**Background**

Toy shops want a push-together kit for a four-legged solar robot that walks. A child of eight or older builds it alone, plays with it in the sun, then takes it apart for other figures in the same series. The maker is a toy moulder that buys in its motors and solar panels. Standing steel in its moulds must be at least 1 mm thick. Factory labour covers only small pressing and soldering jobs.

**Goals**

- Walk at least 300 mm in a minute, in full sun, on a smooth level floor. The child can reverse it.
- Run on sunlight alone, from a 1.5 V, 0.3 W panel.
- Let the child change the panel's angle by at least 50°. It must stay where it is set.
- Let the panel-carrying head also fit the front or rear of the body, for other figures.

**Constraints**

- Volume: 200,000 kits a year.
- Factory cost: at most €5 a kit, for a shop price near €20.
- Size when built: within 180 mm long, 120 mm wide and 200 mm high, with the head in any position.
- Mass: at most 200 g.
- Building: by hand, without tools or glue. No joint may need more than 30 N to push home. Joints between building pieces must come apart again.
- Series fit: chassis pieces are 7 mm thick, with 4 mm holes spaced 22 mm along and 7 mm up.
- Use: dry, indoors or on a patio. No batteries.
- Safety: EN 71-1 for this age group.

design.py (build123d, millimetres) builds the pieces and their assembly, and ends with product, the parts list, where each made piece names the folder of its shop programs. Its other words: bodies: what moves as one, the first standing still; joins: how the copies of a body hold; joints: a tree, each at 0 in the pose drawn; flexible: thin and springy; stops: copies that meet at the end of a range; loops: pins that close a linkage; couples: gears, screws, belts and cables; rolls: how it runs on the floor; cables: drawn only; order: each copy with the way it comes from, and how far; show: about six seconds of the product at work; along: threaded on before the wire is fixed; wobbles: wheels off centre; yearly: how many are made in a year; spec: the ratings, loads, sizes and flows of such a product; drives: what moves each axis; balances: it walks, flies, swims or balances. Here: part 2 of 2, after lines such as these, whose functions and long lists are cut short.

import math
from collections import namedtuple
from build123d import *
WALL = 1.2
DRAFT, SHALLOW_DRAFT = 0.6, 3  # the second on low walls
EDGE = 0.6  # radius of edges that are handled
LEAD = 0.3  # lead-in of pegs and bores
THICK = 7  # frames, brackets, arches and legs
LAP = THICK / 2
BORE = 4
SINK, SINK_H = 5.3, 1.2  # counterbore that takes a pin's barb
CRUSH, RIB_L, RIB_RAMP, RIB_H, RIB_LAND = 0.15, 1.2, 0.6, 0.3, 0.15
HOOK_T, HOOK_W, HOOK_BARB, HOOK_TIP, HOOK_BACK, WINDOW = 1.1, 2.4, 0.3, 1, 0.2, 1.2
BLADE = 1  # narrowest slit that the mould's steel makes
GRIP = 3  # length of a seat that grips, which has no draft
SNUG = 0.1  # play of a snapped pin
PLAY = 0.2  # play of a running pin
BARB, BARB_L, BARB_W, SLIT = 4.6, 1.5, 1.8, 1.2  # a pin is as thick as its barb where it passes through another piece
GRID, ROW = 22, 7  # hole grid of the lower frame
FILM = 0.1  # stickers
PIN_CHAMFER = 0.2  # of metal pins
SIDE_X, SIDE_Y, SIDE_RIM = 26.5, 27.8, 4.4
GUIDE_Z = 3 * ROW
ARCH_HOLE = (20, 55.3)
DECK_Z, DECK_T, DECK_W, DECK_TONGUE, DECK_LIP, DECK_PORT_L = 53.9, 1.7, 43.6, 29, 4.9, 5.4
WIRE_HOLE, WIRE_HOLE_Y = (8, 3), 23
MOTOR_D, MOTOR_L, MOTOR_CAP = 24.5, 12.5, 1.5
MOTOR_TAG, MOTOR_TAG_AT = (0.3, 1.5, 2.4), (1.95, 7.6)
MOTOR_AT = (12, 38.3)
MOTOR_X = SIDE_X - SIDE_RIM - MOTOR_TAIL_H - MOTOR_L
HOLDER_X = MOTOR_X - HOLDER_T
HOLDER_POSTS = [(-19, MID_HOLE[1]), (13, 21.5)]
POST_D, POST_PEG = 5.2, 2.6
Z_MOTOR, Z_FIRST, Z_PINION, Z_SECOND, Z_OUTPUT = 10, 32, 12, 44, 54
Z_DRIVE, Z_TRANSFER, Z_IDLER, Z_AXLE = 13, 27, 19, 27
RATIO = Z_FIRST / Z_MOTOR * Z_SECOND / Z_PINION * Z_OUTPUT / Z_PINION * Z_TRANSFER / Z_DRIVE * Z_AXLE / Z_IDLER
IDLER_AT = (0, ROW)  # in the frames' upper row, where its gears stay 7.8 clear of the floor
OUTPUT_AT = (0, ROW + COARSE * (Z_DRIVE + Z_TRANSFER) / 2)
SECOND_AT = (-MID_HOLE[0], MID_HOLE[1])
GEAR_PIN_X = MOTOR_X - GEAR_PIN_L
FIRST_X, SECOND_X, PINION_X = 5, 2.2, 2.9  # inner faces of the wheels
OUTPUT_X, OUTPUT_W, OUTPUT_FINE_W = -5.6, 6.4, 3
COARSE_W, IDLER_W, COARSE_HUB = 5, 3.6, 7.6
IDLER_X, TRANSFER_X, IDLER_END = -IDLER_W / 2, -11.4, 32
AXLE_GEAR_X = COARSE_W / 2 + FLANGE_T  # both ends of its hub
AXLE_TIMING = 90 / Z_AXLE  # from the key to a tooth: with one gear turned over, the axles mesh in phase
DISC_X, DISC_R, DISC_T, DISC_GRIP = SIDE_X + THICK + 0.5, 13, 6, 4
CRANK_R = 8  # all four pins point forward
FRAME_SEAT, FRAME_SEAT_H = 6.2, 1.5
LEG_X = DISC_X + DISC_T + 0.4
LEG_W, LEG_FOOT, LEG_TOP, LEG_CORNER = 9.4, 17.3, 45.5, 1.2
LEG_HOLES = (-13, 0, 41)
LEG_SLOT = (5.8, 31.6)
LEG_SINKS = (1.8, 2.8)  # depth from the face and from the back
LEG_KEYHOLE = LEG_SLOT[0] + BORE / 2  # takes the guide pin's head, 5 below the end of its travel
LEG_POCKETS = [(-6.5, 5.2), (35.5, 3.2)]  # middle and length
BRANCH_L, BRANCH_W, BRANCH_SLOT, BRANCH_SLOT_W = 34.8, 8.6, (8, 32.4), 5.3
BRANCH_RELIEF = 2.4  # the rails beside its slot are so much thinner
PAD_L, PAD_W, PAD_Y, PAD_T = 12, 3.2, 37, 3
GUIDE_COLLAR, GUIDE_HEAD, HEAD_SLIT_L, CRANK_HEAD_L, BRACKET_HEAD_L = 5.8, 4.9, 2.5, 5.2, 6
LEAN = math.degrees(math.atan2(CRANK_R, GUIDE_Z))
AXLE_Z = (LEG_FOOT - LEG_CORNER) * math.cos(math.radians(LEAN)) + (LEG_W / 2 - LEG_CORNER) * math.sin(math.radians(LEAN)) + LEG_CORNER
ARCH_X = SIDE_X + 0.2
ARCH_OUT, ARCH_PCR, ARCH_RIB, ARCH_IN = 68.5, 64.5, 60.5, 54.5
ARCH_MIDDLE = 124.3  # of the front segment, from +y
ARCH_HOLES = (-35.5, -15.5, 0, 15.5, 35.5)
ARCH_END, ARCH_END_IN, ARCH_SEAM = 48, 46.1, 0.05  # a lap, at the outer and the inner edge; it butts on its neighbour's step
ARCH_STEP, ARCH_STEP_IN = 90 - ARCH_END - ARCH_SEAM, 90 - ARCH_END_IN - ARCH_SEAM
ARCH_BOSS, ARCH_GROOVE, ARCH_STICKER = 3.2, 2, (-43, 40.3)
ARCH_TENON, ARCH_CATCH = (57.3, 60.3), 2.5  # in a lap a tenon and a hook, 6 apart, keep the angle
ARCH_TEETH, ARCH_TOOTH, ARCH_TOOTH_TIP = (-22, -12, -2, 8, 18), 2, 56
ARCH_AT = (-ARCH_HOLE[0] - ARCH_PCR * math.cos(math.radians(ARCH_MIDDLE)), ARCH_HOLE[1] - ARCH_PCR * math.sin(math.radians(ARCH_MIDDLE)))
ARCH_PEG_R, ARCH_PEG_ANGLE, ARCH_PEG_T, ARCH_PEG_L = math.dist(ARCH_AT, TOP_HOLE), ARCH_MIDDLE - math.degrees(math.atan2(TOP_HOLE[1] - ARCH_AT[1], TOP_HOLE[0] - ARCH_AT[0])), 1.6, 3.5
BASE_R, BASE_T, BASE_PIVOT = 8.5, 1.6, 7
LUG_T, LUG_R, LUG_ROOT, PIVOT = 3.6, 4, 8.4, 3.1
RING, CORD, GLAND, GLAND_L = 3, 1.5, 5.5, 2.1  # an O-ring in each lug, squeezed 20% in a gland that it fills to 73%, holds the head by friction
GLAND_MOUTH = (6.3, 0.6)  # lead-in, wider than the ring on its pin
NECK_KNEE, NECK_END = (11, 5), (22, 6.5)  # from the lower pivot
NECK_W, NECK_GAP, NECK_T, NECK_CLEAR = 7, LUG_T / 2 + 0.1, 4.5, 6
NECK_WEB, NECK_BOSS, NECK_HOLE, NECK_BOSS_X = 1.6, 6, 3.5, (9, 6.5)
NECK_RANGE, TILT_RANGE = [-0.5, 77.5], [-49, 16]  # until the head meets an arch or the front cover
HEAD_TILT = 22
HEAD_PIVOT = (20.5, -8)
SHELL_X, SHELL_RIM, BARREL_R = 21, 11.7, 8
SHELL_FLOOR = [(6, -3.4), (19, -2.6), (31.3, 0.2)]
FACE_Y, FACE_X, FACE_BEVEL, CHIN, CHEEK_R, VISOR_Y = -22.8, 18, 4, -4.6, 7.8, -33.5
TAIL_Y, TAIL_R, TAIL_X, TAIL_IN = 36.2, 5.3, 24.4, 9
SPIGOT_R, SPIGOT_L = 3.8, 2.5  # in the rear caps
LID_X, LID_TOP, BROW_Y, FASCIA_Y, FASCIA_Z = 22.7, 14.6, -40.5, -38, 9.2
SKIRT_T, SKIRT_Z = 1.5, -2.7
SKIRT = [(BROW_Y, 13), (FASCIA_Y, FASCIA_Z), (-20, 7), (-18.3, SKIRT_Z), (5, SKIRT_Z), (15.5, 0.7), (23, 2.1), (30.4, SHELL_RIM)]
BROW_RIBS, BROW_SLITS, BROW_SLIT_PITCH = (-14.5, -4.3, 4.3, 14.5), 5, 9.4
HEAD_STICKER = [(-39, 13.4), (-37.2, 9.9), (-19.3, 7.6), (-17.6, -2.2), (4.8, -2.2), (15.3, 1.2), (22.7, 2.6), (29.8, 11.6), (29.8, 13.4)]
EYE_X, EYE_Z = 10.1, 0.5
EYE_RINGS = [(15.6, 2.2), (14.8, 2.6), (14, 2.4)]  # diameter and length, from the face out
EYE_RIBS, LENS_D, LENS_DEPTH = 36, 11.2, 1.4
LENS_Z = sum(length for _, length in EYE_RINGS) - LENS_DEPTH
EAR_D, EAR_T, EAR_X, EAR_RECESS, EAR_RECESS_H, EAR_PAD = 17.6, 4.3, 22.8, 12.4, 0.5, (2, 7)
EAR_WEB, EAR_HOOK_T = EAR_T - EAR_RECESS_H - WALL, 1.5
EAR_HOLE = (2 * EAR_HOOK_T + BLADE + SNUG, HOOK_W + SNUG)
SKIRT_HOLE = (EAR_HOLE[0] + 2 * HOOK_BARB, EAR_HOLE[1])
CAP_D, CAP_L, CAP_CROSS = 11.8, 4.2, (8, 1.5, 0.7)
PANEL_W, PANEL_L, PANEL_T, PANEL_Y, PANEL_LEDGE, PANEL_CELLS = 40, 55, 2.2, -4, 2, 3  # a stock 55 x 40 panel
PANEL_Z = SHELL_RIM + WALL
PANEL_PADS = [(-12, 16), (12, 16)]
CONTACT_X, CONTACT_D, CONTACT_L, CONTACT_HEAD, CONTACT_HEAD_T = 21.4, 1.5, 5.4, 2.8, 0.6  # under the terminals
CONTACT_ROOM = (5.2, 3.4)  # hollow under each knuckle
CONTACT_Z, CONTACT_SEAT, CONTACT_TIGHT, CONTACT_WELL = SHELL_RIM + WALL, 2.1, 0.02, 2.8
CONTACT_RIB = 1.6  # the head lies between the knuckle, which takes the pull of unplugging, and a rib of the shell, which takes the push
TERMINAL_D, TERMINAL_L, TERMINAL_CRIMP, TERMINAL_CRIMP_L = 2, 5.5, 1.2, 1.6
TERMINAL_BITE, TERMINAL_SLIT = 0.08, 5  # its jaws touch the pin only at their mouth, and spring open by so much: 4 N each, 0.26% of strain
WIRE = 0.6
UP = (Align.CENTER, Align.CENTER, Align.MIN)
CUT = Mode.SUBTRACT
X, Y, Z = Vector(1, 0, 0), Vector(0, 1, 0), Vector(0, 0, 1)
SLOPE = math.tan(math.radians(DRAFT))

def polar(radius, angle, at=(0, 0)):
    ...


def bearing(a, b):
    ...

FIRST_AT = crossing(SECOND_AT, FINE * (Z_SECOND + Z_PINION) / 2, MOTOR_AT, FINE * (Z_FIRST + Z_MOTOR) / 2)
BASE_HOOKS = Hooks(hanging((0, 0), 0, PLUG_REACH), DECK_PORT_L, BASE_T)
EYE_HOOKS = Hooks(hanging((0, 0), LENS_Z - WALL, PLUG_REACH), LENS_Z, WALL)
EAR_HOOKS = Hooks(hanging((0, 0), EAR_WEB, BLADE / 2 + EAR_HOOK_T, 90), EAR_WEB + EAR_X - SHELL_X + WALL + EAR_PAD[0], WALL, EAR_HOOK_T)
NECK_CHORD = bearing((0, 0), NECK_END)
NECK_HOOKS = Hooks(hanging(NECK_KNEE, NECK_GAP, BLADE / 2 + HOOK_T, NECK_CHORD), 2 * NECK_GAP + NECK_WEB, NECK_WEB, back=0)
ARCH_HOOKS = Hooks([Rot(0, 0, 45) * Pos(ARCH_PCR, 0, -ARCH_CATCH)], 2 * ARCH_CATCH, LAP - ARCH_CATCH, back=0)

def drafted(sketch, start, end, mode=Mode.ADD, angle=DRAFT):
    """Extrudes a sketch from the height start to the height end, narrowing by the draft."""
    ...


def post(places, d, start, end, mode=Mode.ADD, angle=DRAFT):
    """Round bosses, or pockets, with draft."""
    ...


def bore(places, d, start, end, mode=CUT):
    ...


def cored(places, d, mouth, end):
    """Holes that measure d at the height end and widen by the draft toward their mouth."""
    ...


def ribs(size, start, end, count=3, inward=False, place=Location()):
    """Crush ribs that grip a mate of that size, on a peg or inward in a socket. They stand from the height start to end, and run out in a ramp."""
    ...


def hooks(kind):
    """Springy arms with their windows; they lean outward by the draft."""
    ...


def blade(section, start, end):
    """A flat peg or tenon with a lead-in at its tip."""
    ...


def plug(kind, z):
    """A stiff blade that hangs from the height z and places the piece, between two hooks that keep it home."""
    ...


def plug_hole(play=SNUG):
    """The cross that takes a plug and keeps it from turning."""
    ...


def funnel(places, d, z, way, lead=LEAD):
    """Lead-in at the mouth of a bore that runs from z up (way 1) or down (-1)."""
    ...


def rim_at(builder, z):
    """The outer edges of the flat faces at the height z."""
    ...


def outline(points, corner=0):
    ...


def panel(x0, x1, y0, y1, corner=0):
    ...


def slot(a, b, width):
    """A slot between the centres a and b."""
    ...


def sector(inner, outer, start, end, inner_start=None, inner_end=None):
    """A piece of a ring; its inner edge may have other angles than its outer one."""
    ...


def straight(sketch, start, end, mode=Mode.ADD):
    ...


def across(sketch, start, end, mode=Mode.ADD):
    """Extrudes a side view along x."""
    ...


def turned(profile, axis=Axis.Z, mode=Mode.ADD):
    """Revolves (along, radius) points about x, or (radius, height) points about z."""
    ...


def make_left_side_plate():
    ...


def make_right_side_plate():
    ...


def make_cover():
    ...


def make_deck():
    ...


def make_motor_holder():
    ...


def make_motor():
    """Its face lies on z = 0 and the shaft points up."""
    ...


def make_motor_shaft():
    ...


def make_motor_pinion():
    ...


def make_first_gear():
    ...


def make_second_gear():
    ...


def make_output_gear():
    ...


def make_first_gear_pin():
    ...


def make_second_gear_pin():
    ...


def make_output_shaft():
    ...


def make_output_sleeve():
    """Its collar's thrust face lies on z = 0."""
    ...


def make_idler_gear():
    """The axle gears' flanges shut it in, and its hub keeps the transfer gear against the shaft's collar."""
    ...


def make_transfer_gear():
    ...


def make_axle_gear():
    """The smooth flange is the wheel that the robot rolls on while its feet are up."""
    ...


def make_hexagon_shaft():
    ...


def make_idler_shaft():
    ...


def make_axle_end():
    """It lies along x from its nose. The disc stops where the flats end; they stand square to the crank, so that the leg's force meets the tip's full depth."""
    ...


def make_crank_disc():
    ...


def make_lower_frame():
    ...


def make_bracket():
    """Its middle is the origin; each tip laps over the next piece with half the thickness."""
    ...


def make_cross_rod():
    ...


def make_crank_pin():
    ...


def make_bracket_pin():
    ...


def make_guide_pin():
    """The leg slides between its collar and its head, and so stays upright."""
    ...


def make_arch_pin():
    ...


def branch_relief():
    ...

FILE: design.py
def leg():
    """Its back lies on z = 0, the crank pin's hole at the origin, and its branch points to +x."""
    side, branch = LEG_W / 2, BRANCH_W / 2
    edge = [(-side, -LEG_FOOT), (side, -LEG_FOOT), (side, -branch), (BRANCH_L, -branch), (BRANCH_L, branch), (side, branch), (side, LEG_TOP), (-side, LEG_TOP)]
    holes = [(0, y) for y in LEG_HOLES]
    ends = [(0, LEG_KEYHOLE), (0, LEG_SLOT[1] - BORE / 2)]
    with BuildPart(mode=Mode.PRIVATE) as bar:
        drafted(outline(edge, LEG_CORNER), 0, THICK)
        fillet(rim_at(bar, THICK), EDGE)
        drafted(slot(*ends, BORE + 2 * THICK * SLOPE), THICK, 0, CUT)
        drafted(slot(*ends, SINK), THICK, THICK - LEG_SINKS[0], CUT)
        cored(ends[:1], GUIDE_HEAD + SNUG, THICK, 0)
        drafted(slot((BRANCH_SLOT[0] + BRANCH_SLOT_W / 2, 0), (BRANCH_SLOT[1] - BRANCH_SLOT_W / 2, 0), BRANCH_SLOT_W + 0.15), 0, THICK, CUT)
        for y, length in LEG_POCKETS:
            drafted(panel(WALL - side + SNUG, side - WALL - SNUG, y - length / 2, y + length / 2, EDGE), 0, THICK - WALL, CUT)
        drafted(panel(SINK / 2 + WALL, BRANCH_SLOT[0] - WALL, WALL + SNUG - branch, branch - WALL - SNUG, EDGE), 0, THICK - WALL, CUT)
        bore(holes, BORE, 0, THICK)
        post(holes, SINK, THICK, THICK - LEG_SINKS[0], CUT)
        post(holes[::2], SINK, 0, LEG_SINKS[1], CUT)
        cored([(0, 0)], BARB + PLAY, THICK, 0)
        straight(branch_relief(), 0, BRANCH_RELIEF, CUT)
    return bar.part


def make_rear_left_leg():
    return leg()


def make_rear_right_leg():
    with BuildPart() as other:
        add(leg())
        mirror(about=Plane.YZ, mode=Mode.REPLACE)
    return other.part


def make_front_right_leg():
    with BuildPart() as front:
        add(leg())
        drafted(panel(LEG_W / 2 - WALL, LEG_W / 2 + PAD_W, PAD_Y - PAD_L / 2, PAD_Y + PAD_L / 2, 2), 0, PAD_T)
    return front.part


def make_front_left_leg():
    with BuildPart() as other:
        add(make_front_right_leg())
        mirror(about=Plane.YZ, mode=Mode.REPLACE)
    return other.part


def arch_well():
    """Room round the lap's hook, which makes its arm longer."""
    return panel(ARCH_PCR - HOOK_T - BLADE, ARCH_PCR + WINDOW + BLADE, -HOOK_W / 2 - BLADE, THICK).rotate(Axis.Z, 45)


def make_arch_segment():
    """A quarter ring about the origin, parted at z = 0; its ends lap over its neighbours."""
    holes = [polar(ARCH_PCR, angle) for angle in ARCH_HOLES]
    rim = math.degrees(WALL / ARCH_IN)
    male, female = Rot(0, 0, 45), Rot(0, 0, -45)
    with BuildPart() as arch:
        drafted(sector(ARCH_IN, ARCH_OUT, -ARCH_END, ARCH_STEP, -ARCH_END_IN, ARCH_STEP_IN), 0, LAP)
        with BuildSketch() as back:
            add(sector(ARCH_IN, ARCH_OUT, -ARCH_STEP, ARCH_END, -ARCH_STEP_IN, ARCH_END_IN))
            add(sector(ARCH_IN - 1, ARCH_RIB, rim - ARCH_STEP, ARCH_STEP - rim), mode=CUT)
            for angle in ARCH_TEETH:
                add(sector(ARCH_TOOTH_TIP, ARCH_RIB + WALL, angle - ARCH_TOOTH, angle + ARCH_TOOTH))
            for angle in (-ARCH_PEG_ANGLE, ARCH_PEG_ANGLE):
                add(sector(ARCH_PEG_R - BORE / 2 - LEAD, ARCH_RIB + WALL, angle - ARCH_TOOTH, angle + ARCH_TOOTH))
        drafted(back.sketch, 0, -LAP)
        for start, end in zip(ARCH_HOLES, ARCH_HOLES[1:]):
            drafted(sector(ARCH_RIB + WALL, ARCH_OUT - WALL, start + ARCH_BOSS, end - ARCH_BOSS), LAP, WALL - LAP, CUT)
        straight(sector(ARCH_RIB + WALL, ARCH_OUT - WALL, rim - ARCH_END + 0.6, -ARCH_STEP - 0.8), LAP, ARCH_CATCH, CUT)
        straight(sector(ARCH_IN + WALL, ARCH_RIB, rim - ARCH_END_IN, ARCH_STEP - rim), LAP, LAP - ARCH_GROOVE, CUT)
        bore(holes, BORE, -LAP, LAP)
        post(holes, SINK, LAP, 0, CUT)
        funnel(holes, BORE, -LAP, 1)
        # the flat pegs stand square to the line from the pin, and so take up the error of pitch
        for angle in (-ARCH_PEG_ANGLE, ARCH_PEG_ANGLE):
            at, reach = polar(ARCH_PEG_R, angle), (BORE - SNUG / 2 - ARCH_PEG_T) / 2
            blade(slot(*[polar(reach, bearing(at, (ARCH_PCR, 0)) + turn, at) for turn in (-90, 90)], ARCH_PEG_T), -LAP, -LAP - ARCH_PEG_L)
        # one lap has the tenon and, in a well, the hook; the other has their holes
        blade(panel(*ARCH_TENON, -WALL / 2, WALL / 2).moved(male), 0, ARCH_CATCH)
        drafted(arch_well(), 0, -ARCH_CATCH, CUT)
        hooks(ARCH_HOOKS)
        gap = SNUG / 2 + LAP * SLOPE
        drafted(panel(ARCH_TENON[0] - gap, ARCH_TENON[1] + gap, -WALL / 2 - gap, WALL / 2 + gap).moved(female), LAP, 0, CUT)
        drafted(panel(ARCH_PCR - HOOK_T - EDGE, ARCH_PCR + SNUG / 2, -HOOK_W / 2 - gap, HOOK_W / 2 + gap).moved(female), LAP, 0, CUT)
    return arch.part


def make_arch_sticker():
    with BuildPart() as sticker:
        straight(sector(ARCH_IN + WALL + LEAD, ARCH_RIB - LEAD, *ARCH_STICKER), 0, FILM)
    return sticker.part


# ---- Neck
def lug(at, root):
    """A flat eye across x round the point at, standing or hanging on the height root."""
    y, z = at
    spread = LUG_ROOT / 2
    with BuildPart(mode=Mode.PRIVATE) as eye:
        with BuildSketch() as side:
            Polygon(*[(y - spread, root), (y + spread, root), (y + LUG_R, z), (y - LUG_R, z)][:: 1 if z > root else -1], align=None)
            with Locations(at):
                Circle(LUG_R)
        across(side.sketch, -LUG_T, LUG_T)
        drafted(panel(-LUG_T / 2, LUG_T / 2, y - 2 * spread, y + 2 * spread), root, z + math.copysign(2 * LUG_R, z - root), Mode.INTERSECT)
        with Locations((0, y, z)):
            Cylinder((PIVOT + PLAY) / 2, 2 * LUG_T, rotation=(0, 90, 0), mode=CUT)
        with Locations(Pos(LUG_T / 2, y, z) * Rot(0, -90, 0)):
            Cylinder(GLAND / 2, GLAND_L, align=UP, mode=CUT)
            Cone(GLAND_MOUTH[0] / 2, GLAND / 2, GLAND_MOUTH[1], align=UP, mode=CUT)
    return eye.part


def make_neck_base():
    with BuildPart() as base:
        Cylinder(BASE_R, BASE_T, align=UP)
        fillet(rim_at(base, BASE_T), EDGE)
        plug(BASE_HOOKS, 0)
        add(lug((0, BASE_PIVOT), BASE_T))
    return base.part


def make_friction_ring():
    with BuildPart() as ring:
        Torus((RING + CORD) / 2, CORD / 2)
    return ring.part


def neck_half():
    """The joint between the halves lies on z = 0."""
    pivots = [(0, 0), NECK_END]
    with BuildPart(mode=Mode.PRIVATE) as half:
        with BuildSketch() as link:
            with BuildLine():
                ThreePointArc(pivots[0], NECK_KNEE, pivots[1])
                offset(amount=NECK_W / 2)
            make_face()
        drafted(link.sketch, NECK_GAP, NECK_T)
        fillet(rim_at(half, NECK_T), LEAD)
        with BuildSketch() as spacer:
            add(link.sketch)
            with Locations(*pivots):
                Circle(NECK_CLEAR, mode=CUT)
        straight(spacer.sketch, 0, NECK_GAP)
        with BuildSketch() as recess:
            add(spacer.sketch)
            offset(amount=-WALL, kind=Kind.INTERSECTION)
        straight(recess.sketch, NECK_T, NECK_GAP + NECK_WEB, CUT)
        straight(recess.sketch, 0, NECK_GAP, CUT)
        for pivot, end in zip(pivots, NECK_BOSS_X):
            post([pivot], NECK_BOSS, NECK_T, end)
            cored([pivot], NECK_HOLE, end, NECK_T)
    return half.part


def make_left_neck_half():
    """It carries both pivot pins, and its cheek backs the O-rings on their way into the lugs."""
    pivots, tip = [(0, 0), NECK_END], -NECK_T - EDGE
    with BuildPart() as half:
        add(neck_half())
        # plain under the rings, and with draft beyond
        bore(pivots, PIVOT, NECK_GAP, NECK_GAP - GRIP, Mode.ADD)
        post(pivots, PIVOT, NECK_GAP - GRIP, tip)
        chamfer(rim_at(half, tip), LEAD)
        hooks(NECK_HOOKS)
    return half.part


def make_right_neck_half():
    seats = [(0, 0), NECK_END]
    with BuildPart() as half:
        add(neck_half())
        bore(seats, PIVOT + SNUG, NECK_GAP, NECK_T)
        funnel(seats, PIVOT + SNUG, NECK_GAP, 1)
        with BuildSketch() as hole:
            with Locations(NECK_KNEE):
                Rectangle(BLADE + 2 * HOOK_T + SNUG, HOOK_W + PLAY, rotation=NECK_CHORD)
        straight(hole.sketch, NECK_GAP, NECK_GAP + NECK_WEB, CUT)
        mirror(about=Plane.YZ, mode=Mode.REPLACE)
    return half.part


# ---- Head
def head_form(inset):
    """The head shell as a solid, or the room inside it."""
    side, front, tail = SHELL_X - inset, FACE_Y + inset, (TAIL_Y, SHELL_RIM)
    floor = [(y - inset * 0.3, z + inset) for y, z in SHELL_FLOOR]
    with BuildPart(mode=Mode.PRIVATE) as form:
        with BuildSketch() as profile:
            Polygon((0, floor[0][1]), *floor, polar(TAIL_R - inset - 0.05, -40, tail), tail, (0, SHELL_RIM), align=None)
            Circle(BARREL_R - inset)
            with Locations(tail):
                Circle(TAIL_R - inset)
        across(profile.sketch, -LID_X, LID_X)
        # the face follows both eyes and widens toward the rim
        with BuildSketch() as face:
            cheek = CHEEK_R - inset
            half = [(EYE_X, CHIN + inset), polar(cheek - 0.05, -35, (EYE_X, EYE_Z)), (side + EDGE, EYE_Z + 2 + inset / 2), (side + EDGE, 2 * SHELL_RIM)]
            Polygon(*half, *[(-x, z) for x, z in half[::-1]], align=None)
            with Locations((-EYE_X, EYE_Z), (EYE_X, EYE_Z)):
                Circle(cheek)
        extrude(face.sketch.moved(Plane.XZ.offset(-1).location), 1 - VISOR_Y, dir=(0, -1, 0))
        half = [(FACE_X - inset / 2, front), (side, front + FACE_BEVEL - inset / 2), (side, TAIL_Y + 2 * TAIL_R)]
        drafted(outline(half + [(-x, y) for x, y in half[::-1]]), SHELL_RIM, -2 * BARREL_R, Mode.INTERSECT)
    return form.part


def half_round(radius, start, end, way):
    """Half a cylinder on the axis of the rear caps, over (way 1) or under (-1) the shell's rim."""
    with BuildSketch(mode=Mode.PRIVATE) as half:
        with BuildLine():
            arc = ThreePointArc((TAIL_Y - radius, SHELL_RIM), (TAIL_Y, SHELL_RIM + way * radius), (TAIL_Y + radius, SHELL_RIM))
            Line(arc @ 0, arc @ 1)
        make_face()
    across(half.sketch, start, end)


def half_spigot(side, way):
    half_round(SPIGOT_R, side * TAIL_X, side * (TAIL_X + SPIGOT_L), way)


def knuckle_room(side, start, end=TAIL_X - WALL):
    return panel(side * start, side * end, TAIL_Y - CONTACT_ROOM[0] / 2, TAIL_Y + CONTACT_ROOM[0] / 2, 1)


def ear_hole(size):
    return panel(-size[0] / 2, size[0] / 2, -size[1] / 2, size[1] / 2)


def make_head_shell():
    with BuildPart() as shell:
        add(head_form(0))
        straight(panel(-SHELL_X + SNUG, SHELL_X - SNUG, VISOR_Y, FACE_Y + FACE_BEVEL + 1), SHELL_RIM, SHELL_RIM - WALL)
        with BuildSketch() as ledge:
            Circle(BARREL_R - SNUG)
            add(panel(-BARREL_R, BARREL_R, SKIRT_Z - SNUG, BARREL_R + 1), mode=CUT)
        for side in (-1, 1):
            across(ledge.sketch, side * (SHELL_X - WALL / 2), side * (EAR_X - SNUG))
            half_round(TAIL_R, side * (SHELL_X - WALL / 2), side * TAIL_X, -1)
            half_spigot(side, -1)
        add(lug(HEAD_PIVOT, SHELL_FLOOR[1][1] + WALL))
        with BuildPart(mode=Mode.PRIVATE) as room:
            add(head_form(WALL))
            # pads that take the ears' hooks
            for side in (-1, 1):
                drafted(panel(side * (SHELL_X - WALL - EAR_PAD[0]), side * SHELL_X, -EAR_PAD[1] / 2, EAR_PAD[1] / 2), -BARREL_R, EAR_PAD[1] / 2, CUT)
        add(room.part, mode=CUT)
        for side in (-1, 1):
            drafted(knuckle_room(side, SHELL_X - 2 * WALL), SHELL_RIM, SHELL_RIM - CONTACT_ROOM[1], CUT)
            # a rib under the outer half of the contact's head; the lead is soldered to the other half
            inner, wall, floor, top = CONTACT_X - PLAY, TAIL_X - WALL, SHELL_RIM - CONTACT_ROOM[1], CONTACT_Z - CONTACT_HEAD_T - SNUG / 2
            drafted(panel(side * inner, side * (wall + LEAD), TAIL_Y - CONTACT_RIB / 2, TAIL_Y + CONTACT_RIB / 2), floor, SHELL_RIM)
            straight(panel(side * (inner + SNUG), side * (wall - LEAD), TAIL_Y - WALL / 2, TAIL_Y + WALL / 2), SHELL_RIM, top)
            extrude(plug_hole().moved(Pos(side * EYE_X, FACE_Y, EYE_Z) * Plane.XZ.location), 2 * WALL, both=True, mode=CUT)
        across(ear_hole(EAR_HOLE), -EAR_X, EAR_X, CUT)
    return shell.part


def make_panel_frame():
    parting, rear = LID_TOP - EDGE, TAIL_Y - TAIL_R + WALL
    seat = PANEL_W / 2 + PLAY, PANEL_L / 2 + PLAY
    with BuildPart() as lid:
        # brow and skirts: the side view, kept within the drafted plan
        across(outline([*SKIRT, (rear, SHELL_RIM), (rear, LID_TOP), (BROW_Y, LID_TOP)]), -LID_X - 1, LID_X + 1)
        with BuildPart(mode=Mode.PRIVATE) as plan:
            drafted(panel(-LID_X, LID_X, BROW_Y - 1, rear + 1), parting, SKIRT_Z - 1)
            straight(panel(-LID_X, LID_X, BROW_Y - 1, rear + 1), parting, LID_TOP)
        add(plan.part, mode=Mode.INTERSECT)
        chamfer([e for e in rim_at(lid, LID_TOP) if e.center().Y < rear - 1], EDGE - SNUG)
        inside = LID_X - SKIRT_T + (SHELL_RIM - SKIRT_Z) * SLOPE
        drafted(panel(-inside, inside, FASCIA_Y + WALL, rear + 1), SKIRT_Z, SHELL_RIM, CUT)
        # scoops between the brow's ribs, and the slits in its fascia
        walls = [-inside - WALL / 2, *BROW_RIBS, inside + WALL / 2]
        for a, b in zip(walls, walls[1:]):
            drafted(panel(a + WALL / 2, b - WALL / 2, BROW_Y - 2, FASCIA_Y + 0.1, 1), FASCIA_Z - 1, LID_TOP - WALL - PLAY, CUT)
        for k in range(BROW_SLITS):
            x = (k - (BROW_SLITS - 1) / 2) * BROW_SLIT_PITCH
            straight(panel(x - WALL / 2, x + WALL / 2, FASCIA_Y - 1, FASCIA_Y + 2 * WALL), FASCIA_Z - 1, SHELL_RIM, CUT)
        for x in BROW_RIBS:
            across(outline([(FASCIA_Y + WALL / 2, FASCIA_Z), (VISOR_Y - PLAY, FASCIA_Z), (VISOR_Y - PLAY, SHELL_RIM), (FASCIA_Y + WALL / 2, SHELL_RIM)]), x - WALL / 2, x + WALL / 2)
        # seat and window of the solar panel
        straight(panel(-seat[0], seat[0], PANEL_Y - seat[1], PANEL_Y + seat[1]), LID_TOP, PANEL_Z, CUT)
        straight(panel(PANEL_LEDGE - seat[0], seat[0] - PANEL_LEDGE, PANEL_Y - seat[1] + PANEL_LEDGE, PANEL_Y + seat[1] - PANEL_LEDGE, 1), PANEL_Z, SHELL_RIM, CUT)
        # knuckles that hold the contacts
        straight(panel(-TAIL_IN - 1, TAIL_IN + 1, rear - 1, TAIL_Y + TAIL_R - PLAY), SHELL_RIM, SHELL_RIM + WALL)
        for side in (-1, 1):
            half_round(TAIL_R, side * TAIL_IN, side * TAIL_X, 1)
            half_spigot(side, 1)
            drafted(knuckle_room(side, TAIL_IN + WALL), SHELL_RIM, CONTACT_Z, CUT)
            drafted(knuckle_room(side, TAIL_IN + WALL, CONTACT_X - CONTACT_WELL / 2 - WALL), SHELL_RIM, SHELL_RIM + CONTACT_ROOM[1], CUT)
            contact = [(side * CONTACT_X, TAIL_Y)]
            bore(contact, CONTACT_D - CONTACT_TIGHT, CONTACT_Z, SHELL_RIM + TAIL_R)
            cored(contact, CONTACT_WELL, SHELL_RIM + TAIL_R + 1, CONTACT_Z + CONTACT_SEAT)
            for x in (TAIL_IN + 3, TAIL_IN + 7):
                straight(panel(side * x, side * (x + WALL), rear, TAIL_Y + TAIL_R), SHELL_RIM + TAIL_R - EDGE, SHELL_RIM + TAIL_R + 1, CUT)
        across(ear_hole(SKIRT_HOLE), -EAR_X, EAR_X, CUT)
    return lid.part


def make_eye():
    (base, base_l), (ribbed, ribbed_l), (rim, rim_l) = EYE_RINGS
    front = base_l + ribbed_l + rim_l
    with BuildPart() as eye:
        post([(0, 0)], base, 0, base_l)
        chamfer(rim_at(eye, base_l), LEAD)
        drafted(outline([polar(ribbed / 2 - LEAD * (k % 2), 180 * k / EYE_RIBS) for k in range(2 * EYE_RIBS)]), base_l, base_l + ribbed_l)
        post([(0, 0)], rim, base_l + ribbed_l, front)
        fillet(rim_at(eye, front), 0.4)
        bore([(0, 0)], LENS_D, front, LENS_Z)
        funnel([(0, 0)], LENS_D, front, -1)
        # hollow back with its plug, whose windows the sticker covers
        post([(0, 0)], rim - 2 * WALL, 0, LENS_Z - WALL, CUT)
        plug(EYE_HOOKS, LENS_Z - WALL)
    return eye.part


def make_ear():
    with BuildPart() as ear:
        post([(0, 0)], EAR_D, 0, EAR_T)
        fillet(rim_at(ear, EAR_T), 1)
        bore([(0, 0)], EAR_RECESS, EAR_T, EAR_T - EAR_RECESS_H)
        # hollow back with two hooks, whose windows the sticker covers; they also pin the panel frame to the shell
        post([(0, 0)], EAR_D - 2 * WALL, 0, EAR_WEB, CUT)
        hooks(EAR_HOOKS)
    return ear.part


def make_rear_cap():
    """It closes over a half spigot of the shell and one of the panel frame."""
    length, width, depth = CAP_CROSS
    with BuildPart() as cap:
        post([(0, 0)], CAP_D, 0, CAP_L)
        fillet(rim_at(cap, CAP_L), EDGE)
        bore([(0, 0)], 2 * SPIGOT_R + SNUG, 0, SPIGOT_L)
        ribs(2 * SPIGOT_R, SPIGOT_L, SPIGOT_L - RIB_L, 4, inward=True, place=Rot(0, 0, 45))
        funnel([(0, 0)], 2 * SPIGOT_R + SNUG, 0, 1)
        with BuildSketch() as cross:
            Rectangle(length, width)
            Rectangle(width, length)
        straight(cross.sketch, CAP_L, CAP_L - depth, CUT)
    return cap.part


def cell_fields():
    pitch = (PANEL_W - 3) / PANEL_CELLS
    with BuildSketch(mode=Mode.PRIVATE) as cells:
        with GridLocations(pitch, 0, PANEL_CELLS, 1):
            Rectangle(pitch - 0.8, PANEL_L - 4)
    return cells.sketch


def make_solar_panel():
    with BuildPart() as board:
        Box(PANEL_W, PANEL_L, PANEL_T, align=UP)
        straight(cell_fields(), PANEL_T, PANEL_T - 0.3, CUT)
        bore(PANEL_PADS, 4, 0, 0.1)
    return board.part


def make_solar_cells():
    with BuildPart() as cells:
        straight(cell_fields(), PANEL_T, PANEL_T - 0.3)
    return cells.part


def make_solder_pads():
    with BuildPart() as pads:
        bore(PANEL_PADS, 4, 0, 0.1, Mode.ADD)
    return pads.part


def contact_profile():
    shank, head = CONTACT_D / 2, CONTACT_HEAD / 2
    return [(0, -CONTACT_HEAD_T), (head, -CONTACT_HEAD_T), (head, 0), (shank, 0), (shank, CONTACT_L - PIN_CHAMFER), (shank - PIN_CHAMFER, CONTACT_L), (0, CONTACT_L)]


def make_contact_pin():
    with BuildPart() as pin:
        turned(contact_profile())
    return pin.part


def make_lead_terminal():
    with BuildPart() as terminal:
        Cylinder(TERMINAL_D / 2, TERMINAL_L, align=UP)
        Cylinder(TERMINAL_CRIMP / 2, TERMINAL_L + TERMINAL_CRIMP_L, align=UP)
        bore([(0, 0)], CONTACT_D - TERMINAL_BITE, 0, EDGE)
        bore([(0, 0)], CONTACT_D + SNUG, EDGE, TERMINAL_L - PLAY)
        Cone(CONTACT_D / 2 + SNUG, CONTACT_D / 2 - SNUG, PLAY, align=UP, mode=CUT)
        Box(LEAD, TERMINAL_D, TERMINAL_SLIT, align=UP, mode=CUT)
    return terminal.part


def make_head_sticker():
    with BuildPart() as sticker:
        with BuildSketch() as film:
            add(outline(HEAD_STICKER))
            Circle(EAR_D / 2 - 2, mode=CUT)
        straight(film.sketch, 0, FILM)
    return sticker.part


def make_ear_sticker():
    with BuildPart() as sticker:
        Cylinder(EAR_RECESS / 2 - PLAY, FILM, align=UP)
    return sticker.part


def make_eye_sticker():
    with BuildPart() as sticker:
        Cylinder(LENS_D / 2 - PLAY, FILM, align=UP)
    return sticker.part


# ---- Places
def point(x, at):
    return [x, at[0], AXLE_Z + at[1]]


def facing(side, x, at=(0, 0), turn=0):
    """A piece whose z points out to that side (1 left, -1 right), so far from the middle, turned about +x."""
    return Pos(*point(side * x, at)) * Rot(turn, 0, 0) * Rot(0, 0, 90 - 90 * side) * Plane.YZ.location


def lying(x, at, way=1, turn=0):
    """A piece that lies along its own x, pointing to +x or -x."""
    return Pos(*point(x, at)) * Rot(turn, 0, 0) * Rot(0, 0, 90 - 90 * way)


def meshed(turn, count, at, other_count, other_at):
    """How far the gear at other_at is turned when its teeth lie between those of the gear at at."""
    way = bearing(at, other_at)
    return way + 180 + (180 - (turn - way) * count) / other_count


SIDES = (1, -1)
AXLES = [(-GRID, 0), (GRID, 0)]  # the rear gear's flange faces right, so that the two flanges shut the idler gear in
CORNERS = [(side, axle) for axle in AXLES for side in SIDES]
OVER = {1: 0, -1: 180}  # a keyed piece that faces right is turned over, so that its key still points forward
IDLER_TURN = meshed(AXLE_TIMING, Z_AXLE, AXLES[0], Z_IDLER, IDLER_AT)
OUTPUT_TURN = meshed(IDLER_TURN, Z_TRANSFER, IDLER_AT, Z_DRIVE, OUTPUT_AT)
SECOND_TURN = meshed(OUTPUT_TURN, Z_OUTPUT, OUTPUT_AT, Z_PINION, SECOND_AT)
FIRST_TURN = meshed(SECOND_TURN, Z_SECOND, SECOND_AT, Z_PINION, FIRST_AT)
MOTOR_TURN = meshed(FIRST_TURN, Z_FIRST, FIRST_AT, Z_MOTOR, MOTOR_AT)
CRANK_PINS = [(y - CRANK_R, 0) for y, _ in AXLES]
ARCH_RODS = [polar(ARCH_PCR, angle, ARCH_AT) for angle in (ARCH_MIDDLE + ARCH_HOLES[-1], ARCH_MIDDLE - 90)]
ARCH_PLACES = [facing(side, ARCH_X + LAP, ARCH_AT, angle - OVER[side]) for side in SIDES for angle in (ARCH_MIDDLE, ARCH_MIDDLE - 90)]
NECK_AT = (0, DECK_Z + BASE_PIVOT)
TILT_AT = (NECK_AT[0] + NECK_END[0], NECK_AT[1] + NECK_END[1])
HEAD = Pos(*point(0, TILT_AT)) * Rot(-HEAD_TILT, 0, 0) * Pos(0, -HEAD_PIVOT[0], -HEAD_PIVOT[1])
MOTOR = facing(-1, -MOTOR_X, MOTOR_AT)
PANEL = HEAD * Pos(0, PANEL_Y, PANEL_Z)
EARS = [HEAD * Rot(0, 90 * side, 0) * Pos(0, 0, EAR_X) for side in SIDES]
EYES = [HEAD * Pos(side * EYE_X, FACE_Y + (SHELL_RIM - EYE_Z) * SLOPE, EYE_Z) * Rot(90 + DRAFT, 0, 0) for side in SIDES]
SKIRTS = [HEAD * Pos(side * LID_X, 0, LID_TOP - EDGE) * Rot(0, side * DRAFT, 0) * Pos(min(side, 0) * FILM, 0, EDGE - LID_TOP) * Plane.YZ.location for side in SIDES]
CONTACTS = [HEAD * Pos(side * CONTACT_X, TAIL_Y, CONTACT_Z) for side in SIDES]

if __name__ == "__main__":
    cover, sleeve, ring = make_cover(), make_output_sleeve(), make_friction_ring()
    frame, bracket, rod, arch = make_lower_frame(), make_bracket(), make_cross_rod(), make_arch_segment()
    shaft, axle_gear, axle_end, disc = make_hexagon_shaft(), make_axle_gear(), make_axle_end(), make_crank_disc()
    crank_pin, guide_pin, bracket_pin, arch_pin = make_crank_pin(), make_guide_pin(), make_bracket_pin(), make_arch_pin()
    eye, ear, cap, contact, terminal = make_eye(), make_ear(), make_rear_cap(), make_contact_pin(), make_lead_terminal()
    arch_sticker, head_sticker, ear_sticker, eye_sticker = make_arch_sticker(), make_head_sticker(), make_ear_sticker(), make_eye_sticker()
    assembly = Compound(children=[
        facing(1, SIDE_X) * make_left_side_plate(),  # Left side plate-1
        facing(-1, SIDE_X) * make_right_side_plate(),  # Right side plate-1
        *[Pos(0, 0, AXLE_Z) * Rot(0, 0, turn) * Plane.XZ.offset(SIDE_Y).location * cover for turn in (0, 180)],  # Cover
        Pos(0, 0, AXLE_Z + DECK_Z) * make_deck(),  # Deck-1
        facing(1, HOLDER_X) * make_motor_holder(),  # Motor holder-1
        MOTOR * make_motor(),  # Motor-1
        MOTOR * make_motor_shaft(),  # Motor shaft-1
        facing(1, PINION_X, MOTOR_AT, MOTOR_TURN) * make_motor_pinion(),  # Motor pinion-1
        facing(1, GEAR_PIN_X, FIRST_AT) * make_first_gear_pin(),  # First gear pin-1
        facing(1, GEAR_PIN_X, SECOND_AT) * make_second_gear_pin(),  # Second gear pin-1
        facing(1, FIRST_X, FIRST_AT, FIRST_TURN) * make_first_gear(),  # First gear-1
        facing(1, SECOND_X, SECOND_AT, SECOND_TURN) * make_second_gear(),  # Second gear-1
        facing(1, OUTPUT_X, OUTPUT_AT, OUTPUT_TURN) * make_output_gear(),  # Output gear-1
        facing(1, 0, OUTPUT_AT, OUTPUT_TURN) * make_output_shaft(),  # Output shaft-1
        *[facing(side, SIDE_X - SIDE_RIM - PLAY, OUTPUT_AT, OUTPUT_TURN) * sleeve for side in SIDES],  # Output sleeve
        *[facing(side, SIDE_X) * frame for side in SIDES],  # Lower frame
        *[facing(side, SIDE_X + LAP, (2 * y, ROW / 2), 180 * (side * y > 0)) * bracket for side, (y, _) in CORNERS],  # Bracket
        *[lying(side * SIDE_X, (y, ROW), side) * bracket_pin for side, (y, _) in CORNERS],  # Bracket pin
        *[lying(side * (SIDE_X + THICK - FRAME_SEAT_H), (y, GUIDE_Z), -side) * guide_pin for side, (y, _) in CORNERS],  # Guide pin
        *[lying(0, at) * rod for at in [(-3 * GRID, 0), (3 * GRID, 0), *ARCH_RODS]],  # Cross rod
        lying(0, IDLER_AT, 1, IDLER_TURN) * make_idler_shaft(),  # Idler shaft-1
        facing(1, IDLER_X, IDLER_AT, IDLER_TURN) * make_idler_gear(),  # Idler gear-1
        facing(1, TRANSFER_X, IDLER_AT, IDLER_TURN) * make_transfer_gear(),  # Transfer gear-1
        *[lying(0, axle) * shaft for axle in AXLES],  # Hexagon shaft
        *[facing(side, -COARSE_W / 2, axle, OVER[side]) * axle_gear for side, axle in zip(SIDES, AXLES)],  # Axle gear
        *[lying(side * AXLE_GEAR_X, axle, side, OVER[side]) * axle_end for side, axle in CORNERS],  # Axle end
        *[facing(side, DISC_X, axle, OVER[side]) * disc for side, axle in CORNERS],  # Crank disc
        *[lying(side * (LEG_X + THICK + SNUG), at, -side) * crank_pin for at in CRANK_PINS for side in SIDES],  # Crank pin
        facing(1, LEG_X, CRANK_PINS[0], -LEAN) * make_front_left_leg(),  # Front left leg-1
        facing(-1, LEG_X, CRANK_PINS[0], -LEAN) * make_front_right_leg(),  # Front right leg-1

        facing(1, LEG_X, CRANK_PINS[1], -LEAN) * make_rear_left_leg(),  # Rear left leg-1
        facing(-1, LEG_X, CRANK_PINS[1], -LEAN) * make_rear_right_leg(),  # Rear right leg-1
        *[place * arch for place in ARCH_PLACES],  # Arch segment
        *[place * Pos(0, 0, LAP - ARCH_GROOVE) * arch_sticker for place in ARCH_PLACES],  # Arch sticker
        *[lying(side * (ARCH_X + LAP), (-ARCH_HOLE[0], ARCH_HOLE[1]), -side, 45) * arch_pin for side in SIDES],  # Arch pin
        Pos(0, 0, AXLE_Z + DECK_Z) * make_neck_base(),  # Neck base-1
        facing(1, 0, NECK_AT) * make_left_neck_half(),  # Left neck half-1
        facing(-1, 0, NECK_AT) * make_right_neck_half(),  # Right neck half-1
        *[facing(1, NECK_GAP - (GLAND_L + SNUG) / 2, at) * ring for at in (NECK_AT, TILT_AT)],  # Friction ring
        HEAD * make_head_shell(),  # Head shell-1
        HEAD * make_panel_frame(),  # Panel frame-1
        PANEL * make_solar_panel(),  # Solar panel-1
        PANEL * make_solar_cells(),  # Solar cells-1
        PANEL * make_solder_pads(),  # Solder pads-1
        *[place * contact for place in CONTACTS],  # Contact pin
        *[place * Pos(0, 0, CONTACT_SEAT) * terminal for place in CONTACTS],  # Lead terminal
        *[place * eye for place in EYES],  # Eye
        *[place * Pos(0, 0, LENS_Z) * eye_sticker for place in EYES],  # Eye sticker
        *[place * ear for place in EARS],  # Ear
        *[place * Pos(0, 0, EAR_T - EAR_RECESS_H) * ear_sticker for place in EARS],  # Ear sticker
        *[place * head_sticker for place in SKIRTS],  # Head sticker
        *[HEAD * Pos(side * TAIL_X, TAIL_Y, SHELL_RIM) * Rot(0, 90 * side, 0) * cap for side in SIDES],  # Rear cap
    ])

BLUE, BLACK, GREY, WHITE = "#52d2e8 plastic", "black plastic", "#817e80 plastic", "white plastic"
MOTOR_NAME = "low-current solar DC motor 300, 24.5 x 12.5, 2 V, 2200 rpm, 18 mA idle, 170 mA stall"
PANEL_NAME = "small solar panel 1.5 V 0.3 W, 55 x 40 x 2.2, epoxy"
MADE = [
    ("ABS", BLUE, ["Left side plate", "Right side plate", "Deck", "Motor holder", "Lower frame", "Bracket", "Front left leg", "Front right leg", "Rear left leg", "Rear right leg",
                   "Left neck half", "Right neck half", "Panel frame", "Ear", "Rear cap"]),
    ("ABS", BLACK, ["Output sleeve", "Crank disc", "Arch segment", "Neck base", "Head shell", "Eye"]),
    ("ABS", GREY, ["Cross rod", "Idler shaft", "Hexagon shaft", "Axle end", "Crank pin", "Guide pin", "Bracket pin", "Arch pin"]),
    ("PC", "#d9962b clear plastic", ["Cover"]),
    ("acetal (POM)", WHITE, ["Motor pinion", "Second gear", "Output gear"]),
    ("acetal (POM)", "#d23c2a plastic", ["First gear"]),
    ("acetal (POM)", BLUE, ["Axle gear", "Transfer gear"]),
    ("acetal (POM)", BLACK, ["Idler gear"]),
    ("cold-heading steel C10C", "nickel", ["First gear pin", "Second gear pin"]),
    ("mild steel S235", "nickel", ["Output shaft"]),
    ("brass C260", "tinned", ["Contact pin"]),
    ("PET", WHITE, ["Head sticker", "Ear sticker", "Arch sticker"]),
    ("PET", "#51428f plastic", ["Eye sticker"]),
]


def copies(name, *numbers):
    return [f"{name}-{k}" for k in numbers]


def hinge(name, on, moves, x, at, **more):
    return {"name": name, "type": "hinge", "on": on, "moves": moves, "at": point(x, at), "axis": [1, 0, 0], **more}


def gears(follows, drive, driver_teeth, follower_teeth, *between):
    return {"follows": follows, "drive": drive, "ratio": -driver_teeth / follower_teeth, "between": list(between)}


def put(names, way=None, travel=20):
    step = {"put": [names] if isinstance(names, str) else names}
    return {**step, "from": list(way), "travel": travel} if way else step


def in_head(x, y, z):
    return list((HEAD * Pos(x, y, z)).position)


def head_way(x, y, z):
    return list((Rot(-HEAD_TILT, 0, 0) * Pos(x, y, z)).position)


LEFT, RIGHT, FRONT, REAR, ABOVE = X, -X, -Y, Y, Z
PLATES = ["Left side plate-1", "Right side plate-1"]
LEGS = ["front left leg", "front right leg", "rear left leg", "rear right leg"]
LEG_LIFT = [0, *polar(math.hypot(CRANK_R, GUIDE_Z) - LEG_KEYHOLE, 90 - LEAN)]
TERMINAL_TOP = CONTACT_Z + CONTACT_SEAT + TERMINAL_L + TERMINAL_CRIMP_L
TAG_X = MOTOR_X + MOTOR_L + MOTOR_TAG[2] - 0.6


def panel_lead(side, finish):
    pad = PANEL_PADS[side > 0]
    return {"d": WIRE, "finish": finish, "through": [
        ["head", in_head(pad[0], PANEL_Y + pad[1], PANEL_Z), head_way(0, 0.5, -1)],
        ["head", in_head(pad[0], TAIL_Y - 10, SHELL_RIM - 3), head_way(0, 1, 0)],
        ["head", in_head(side * 15, TAIL_Y - 1, SHELL_RIM - 1.5), head_way(side, 0.6, 0.3)],
        ["head", in_head(side * (CONTACT_X - CONTACT_HEAD / 2 + WIRE), TAIL_Y, CONTACT_Z - CONTACT_HEAD_T), head_way(side, 0, 0.5)]]}


def motor_lead(side, finish):
    tag = (MOTOR_AT[0] - side * MOTOR_TAG_AT[0], MOTOR_AT[1] + side * MOTOR_TAG_AT[1])
    post_at, lane = HOLDER_POSTS[1], MOTOR_X + 7 + 1.5 * side
    # one turn round a post of the side plate takes a pull off the solder
    wrap = [["frame", point(lane + k * 0.3, polar(POST_D / 2 + WIRE, -90 * k, post_at)), [0.06, *polar(1, -90 * k - 90)]] for k in range(1, 6)]
    return {"d": WIRE, "finish": finish, "through": [
        ["head", in_head(side * CONTACT_X, TAIL_Y, TERMINAL_TOP), head_way(0, 0, 1)],
        ["head", in_head(side * CONTACT_X, TAIL_Y + 15.5 - 1.5 * side, TERMINAL_TOP + 17.5), head_way(0, 1, 0.4)],
        ["frame", point(side * 20, (74 + side, 80)), [0, 0, -1]],
        ["frame", point(side * 17, (68 + 2 * side, 61)), [-side * 0.3, -1, -0.6]],
        ["frame", point(side * 2, (SIDE_Y + 4, DECK_Z + 7)), [-side * 0.1, -1, 0]],
        ["frame", point(side * 1.5, (WIRE_HOLE_Y, DECK_Z - DECK_T / 2)), [0, 0, -1]],
        ["frame", point(side + 3, (WIRE_HOLE_Y, 26)), [0.2, 0, -1]],
        ["frame", point(lane - 3, (19.5, 17.5 - side)), [1, -0.8, 0]],
        *wrap,
        ["frame", point(TAG_X + side / 2, (7.5 - side, 24)), [0.3, 0.2, 1]],
        *([["frame", point(TAG_X, (5, 39)), [0, 0, 1]]] if side > 0 else []),
        ["frame", point(TAG_X, (tag[0] - MOTOR_TAG[0] / 2, tag[1])), [0, 1, 0.3]]]}


product = {
    "name": "Kit, beetle walker",
    "yearly": 200000,
    "pieces": {
        **{name: {"folder": name.lower().replace(" ", "_"), "material": material, "finish": finish} for material, finish, names in MADE for name in names},
        "Motor": {"bought": MOTOR_NAME, "material": "steel", "finish": "zinc steel", "grams": 21.6},
        "Motor shaft": {"bought": MOTOR_NAME, "material": "steel", "finish": "steel", "grams": 0.4},
        "Solar panel": {"bought": PANEL_NAME, "material": "fibreglass and epoxy", "finish": "#2a2a2e plastic", "grams": 6.5},
        "Solar cells": {"bought": PANEL_NAME, "material": "silicon", "finish": "dark blue", "grams": 1},
        "Solder pads": {"bought": PANEL_NAME, "material": "tinned copper", "finish": "tinned", "grams": 0.02},
        "Lead terminal": {"bought": "crimp socket terminal for a 1.5 mm pin, 1 A", "material": "brass", "finish": "tinned", "grams": 0.05, "flexible": True},
        "Friction ring": {"bought": "ORING 3x1.5", "material": "rubber NBR", "finish": "black rubber"},  # 80 Shore A, dry
    },
    "bodies": {
        "frame": ["Left side plate-1"],
        "rotor": ["Motor shaft-1", "Motor pinion-1"],
        "first gear": ["First gear-1"],
        "second gear": ["Second gear-1"],
        "output": ["Output gear-1", "Output shaft-1", *copies("Output sleeve", 1, 2)],
        "idler": ["Idler shaft-1", "Idler gear-1", "Transfer gear-1"],
        **{body: [f"Hexagon shaft-{k}", f"Axle gear-{k}", *[copy for name in ("Axle end", "Crank disc", "Crank pin") for copy in copies(name, 2 * k - 1, 2 * k)]]
           for k, body in enumerate(("front axle", "rear axle"), 1)},
        **{name: [f"{name.capitalize()}-1"] for name in LEGS},
        "neck": ["Left neck half-1", "Right neck half-1", *copies("Friction ring", 1, 2)],
        "head": ["Head shell-1", "Panel frame-1", "Solar panel-1", "Solar cells-1", "Solder pads-1",
                 *[copy for name in ("Contact pin", "Lead terminal", "Eye", "Eye sticker", "Ear", "Ear sticker", "Head sticker", "Rear cap") for copy in copies(name, 1, 2)]],
    },
    "joins": [
        # Split tips: a pull of 9 to 15 N frees them for another build.
        *[join for k in (1, 2, 3, 4) for join in (
            [f"Crank pin-{k}", f"Crank disc-{k}", "snap"],
            [f"Bracket pin-{k}", f"Bracket-{k}", "snap"],
            [f"Guide pin-{k}", PLATES[1 - k % 2], "snap"])],
        *[[f"Arch pin-{k}", plate, "snap"] for k, plate in enumerate(PLATES, 1)],
        # Hooks, and the covers' springy bars.
        *[[cover, plate, "snap"] for cover in copies("Cover", 1, 2) for plate in PLATES],
        *[join for k in (1, 2) for join in (
            [f"Arch segment-{2 * k - 1}", f"Arch segment-{2 * k}", "snap"],
            [f"Eye-{k}", "Head shell-1", "snap"],
            [f"Ear-{k}", "Head shell-1", "snap"])],
        ["Neck base-1", "Deck-1", "snap"],
        ["Left neck half-1", "Right neck half-1", "snap"],
        # Crush ribs. Their neighbours shut all these pieces in but the caps; hexagons, flats and keys carry the torque.
        *[[cap, half, "press"] for cap in copies("Rear cap", 1, 2) for half in ("Head shell-1", "Panel frame-1")],
        ["Motor holder-1", "Left side plate-1", "press"],
        *[[name, "Motor holder-1", "press"] for name in ("Motor-1", "First gear pin-1", "Second gear pin-1")],
        *[[hub, "Output shaft-1", "press"] for hub in ("Output gear-1", *copies("Output sleeve", 1, 2))],
        *[[gear, "Idler shaft-1", "press"] for gear in ("Idler gear-1", "Transfer gear-1")],
        *[[f"Axle gear-{k}", f"Hexagon shaft-{k}", "press"] for k in (1, 2)],
        *[join for k in (1, 2, 3, 4) for join in (
            [f"Axle end-{k}", f"Hexagon shaft-{(k + 1) // 2}", "press"],
            [f"Crank disc-{k}", f"Axle end-{k}", "press"],
            [f"Cross rod-{(k + 1) // 2}", f"Bracket-{k}", "press"],
            [f"Cross rod-{4 - k % 2}", f"Arch segment-{k}", "press"])],
        # The factory presses the pinion on the motor's plain shaft, and the knurled contacts into the panel frame.
        ["Motor pinion-1", "Motor shaft-1", "press"],
        *[join for k in (1, 2) for join in ([f"Contact pin-{k}", "Panel frame-1", "press"], [f"Lead terminal-{k}", f"Contact pin-{k}", "clamp"])],
        # The stickers are self-adhesive.
        *[[f"Arch sticker-{k}", f"Arch segment-{k}", "glue"] for k in (1, 2, 3, 4)],
        *[join for k in (1, 2) for join in ([f"Eye sticker-{k}", f"Eye-{k}", "glue"], [f"Ear sticker-{k}", f"Ear-{k}", "glue"], [f"Head sticker-{k}", "Panel frame-1", "glue"])],
        ["Solar panel-1", "Panel frame-1", "glue"],  # it lies on double-sided tape, which is not drawn
        ["Solar cells-1", "Solar panel-1", "glue"],  # potted in the bought panel's resin
    ],
    "joints": [
        hinge("crank", "frame", "front axle", 0, AXLES[0]),
        hinge("rear crank", "frame", "rear axle", 0, AXLES[1]),
        hinge("idler", "frame", "idler", 0, IDLER_AT),
        hinge("output", "frame", "output", 0, OUTPUT_AT),
        hinge("second gear", "frame", "second gear", SECOND_X, SECOND_AT),
        hinge("first gear", "frame", "first gear", FIRST_X, FIRST_AT),
        hinge("rotor", "frame", "rotor", MOTOR_X, MOTOR_AT),
        *[hinge(name, f"{name.split()[0]} axle", name, side * (LEG_X + LAP), CRANK_PINS[y > 0]) for name, (side, (y, _)) in zip(LEGS, CORNERS)],
        # Both are set by hand. Each O-ring holds 25 mN m, and 11 at the loosest sizes; the head's weight asks 6.5 at most.
        # Each range ends where the head meets the body, and so depends on the other: the neck goes from -8 to over 100 in all
        hinge("neck", "frame", "neck", 0, NECK_AT, range=NECK_RANGE, after={"head tilt": -23}, holds_by=["Friction ring-1", "Neck base-1"]),
        hinge("head tilt", "neck", "head", 0, TILT_AT, range=TILT_RANGE, after={"neck": 15}, holds_by=["Friction ring-2", "Head shell-1"]),
    ],
    "stops": [
        {"joint": "neck", "at": NECK_RANGE[0], "between": ["Rear cap-1", "Arch segment-2"]},
        {"joint": "neck", "at": NECK_RANGE[1], "between": ["Head shell-1", "Cover-1"]},
        {"joint": "head tilt", "at": TILT_RANGE[0], "between": ["Rear cap-1", "Arch segment-2"]},
        {"joint": "head tilt", "at": TILT_RANGE[1], "between": ["Eye-1", "Cover-1"]},
    ],
    "loops": [{"between": [name, "frame"], "type": "slot", "at": point(side * (LEG_X + LAP), (y, GUIDE_Z)), "axis": [1, 0, 0], "along": [0, *polar(1, 90 - LEAN)]}
              for name, (side, (y, _)) in zip(LEGS, CORNERS)],
    "couples": [
        gears("idler", "crank", Z_AXLE, Z_IDLER, "Idler gear-1", "Axle gear-1"),
        gears("rear crank", "idler", Z_IDLER, Z_AXLE, "Axle gear-2", "Idler gear-1"),
        gears("output", "idler", Z_TRANSFER, Z_DRIVE, "Output gear-1", "Transfer gear-1"),
        gears("second gear", "output", Z_OUTPUT, Z_PINION, "Second gear-1", "Output gear-1"),
        gears("first gear", "second gear", Z_SECOND, Z_PINION, "First gear-1", "Second gear-1"),
        gears("rotor", "first gear", Z_FIRST, Z_MOTOR, "Motor pinion-1", "First gear-1"),
    ],
    # At 1.5 V the motor idles at 1650 rpm, gives its rated 0.27 mN m on 55 mA and stalls at 0.85 mN m; the train passes 60% of that.
    # Lifting the robot takes 19 to 23 mN m at the cranks for a moment, and 28 on a floor that grips; they have 25 rated and 79 at stall.
    "drives": [{"joint": "crank", "by": ["Motor-1", "Motor shaft-1"], "rated": round(0.00027 * RATIO * 0.6, 4), "peak": round(0.00085 * RATIO * 0.6, 4), "speed": round(1650 * 6 / RATIO)}],
    "balances": True,
    "rolls": {"along": [0, -1, 0], "wheels": [["crank", "Axle gear-1"], ["rear crank", "Axle gear-2"]], "driven_by": "crank", "wobbles": True},
    # One rail: the solar panel, 1.5 V and 200 mA in full sun, feeds the motor directly (130 mA at stall).
    # Plus runs from the right pad by a red lead, contact pin and terminal to the lower motor tag; minus returns by the blue leads on the left.
    # The panel's leads are soldered to the contact pins before these are pushed in; the motor's go through the deck before the gearbox is closed.
    # There is no cell, driver, switch, sensor, brake or stop button: shade or a pulled terminal stops it, and swapped terminals reverse it.
    "cables": [panel_lead(-1, "red plastic"), panel_lead(1, "#4a4a9a plastic"), motor_lead(-1, "red plastic"), motor_lead(1, "#4a4a9a plastic")],
    "order": [
        {"group": "motor", "steps": [put("Motor holder-1"), put(["Motor-1", "Motor shaft-1"], LEFT), put("Motor pinion-1", RIGHT, 10)]},
        *[{"group": f"{stage} stage", "steps": [put(f"{stage} gear pin-1"), put(f"{stage} gear-1", LEFT)]} for stage in ("First", "Second")],
        {"group": "gearbox", "steps": [
            put("Left side plate-1"), put("Output sleeve-1", RIGHT, 30), put("@motor", RIGHT, 30), put("Output shaft-1", RIGHT, 30),
            put("@First stage", RIGHT, 40), put("@Second stage", RIGHT, 40), put("Output gear-1", RIGHT, 30), put("Output sleeve-2", RIGHT), put("Deck-1", RIGHT, 60),
            put("Right side plate-1", RIGHT, 30), put("Cover-1", FRONT), put("Cover-2", REAR)]},
        *[{"group": f"axle {k}", "steps": [put(f"Axle end-{first}"), put(f"Hexagon shaft-{k}", way), put(f"Axle gear-{k}", way), put(f"Axle end-{last}", way)]}
          for k, first, last, way in ((1, 2, 1, LEFT), (2, 3, 4, RIGHT))],
        {"group": "idler", "steps": [put("Idler shaft-1"), put("Transfer gear-1", LEFT, 50)]},
        *[{"group": f"frame {k}", "steps": [put(f"Lower frame-{k}"), put(copies("Bracket", k, k + 2), out), put(copies("Bracket pin", k, k + 2), inward)]}
          for k, out, inward in ((1, LEFT, RIGHT), (2, RIGHT, LEFT))],
        *[{"group": f"arch {k}", "steps": [put(f"Arch segment-{k + 1}"), put(f"Arch segment-{3 * k - 2}", out), put(copies("Arch sticker", 2 * k - 1, 2 * k), out, 10)]}
          for k, out in ((1, LEFT), (2, RIGHT))],
        {"group": "lid", "steps": [
            put("Panel frame-1"), put(["Solar panel-1", "Solar cells-1", "Solder pads-1"], head_way(0, 0, 1), 10), put(copies("Contact pin", 1, 2), head_way(0, 0, -1)),
            put("Head sticker-1", LEFT, 10), put("Head sticker-2", RIGHT, 10)]},
        {"group": "neck", "steps": [put("Left neck half-1"), put(copies("Friction ring", 1, 2), RIGHT)]},
        {"group": "head", "steps": [
            put("Head shell-1"), put(copies("Eye", 1, 2), head_way(0, -1, 0)), put(copies("Eye sticker", 1, 2), head_way(0, -1, 0)), put("@lid", head_way(0, 0, 1), 30),
            put(["Ear-1", "Rear cap-1"], LEFT, 10), put(["Ear-2", "Rear cap-2"], RIGHT, 10), put("Ear sticker-1", LEFT, 10), put("Ear sticker-2", RIGHT, 10),
            put("@neck", LEFT, 40), put("Neck base-1", RIGHT, 40), put("Right neck half-1", RIGHT, 40)]},
        # The right frame lies on its face and takes the running gear piece by piece, with the arrows of both axle gears forward.
        # The left frame then finds the axles, the idler shaft and the rods in turn, as their lengths differ.
        put("@frame 2"), put("@idler", LEFT), put("@axle 2", LEFT, 75), put("Idler gear-1", LEFT, 50), put("@axle 1", LEFT, 85),
        put(copies("Cross rod", 1, 2), LEFT), put("@frame 1", LEFT, 25),
        put("@gearbox", ABOVE, 30), put(copies("Guide pin", 1, 3), LEFT), put(copies("Guide pin", 2, 4), RIGHT),
        put("@arch 2", RIGHT, 25), put("Arch pin-2", RIGHT), put(copies("Cross rod", 3, 4), LEFT), put("@arch 1", LEFT, 25), put("Arch pin-1", LEFT),
        # A finger backs the axle's other end while a disc is pushed on.
        put(copies("Crank disc", 1, 3), LEFT), put(copies("Crank disc", 2, 4), RIGHT),
        # Each leg goes over its guide pin's head at the keyhole, and slides down to its crank.
        *[{"put": [f"{end} {hand} leg-1" for end in ("Front", "Rear")], "path": [LEG_LIFT, list(out * 15)]} for hand, out in (("left", LEFT), ("right", RIGHT))],
        put(copies("Crank pin", 1, 3), LEFT), put(copies("Crank pin", 2, 4), RIGHT),
        put("@head", ABOVE, 30), put(copies("Lead terminal", 1, 2), head_way(0, 0, 1), 10),
    ],
    "show": [
        {"move": {"neck": 45, "head tilt": -45}, "seconds": 0.8},
        {"move": {"crank": 360}, "seconds": 5.7, "steady": True},
        {"move": {"head tilt": -20}, "seconds": 0.4},
        {"move": {"neck": 0, "head tilt": 0}, "seconds": 0.7},
    ],
    "spec": {"grams": 155, "volts": 1.5, "watts": 0.3},
}
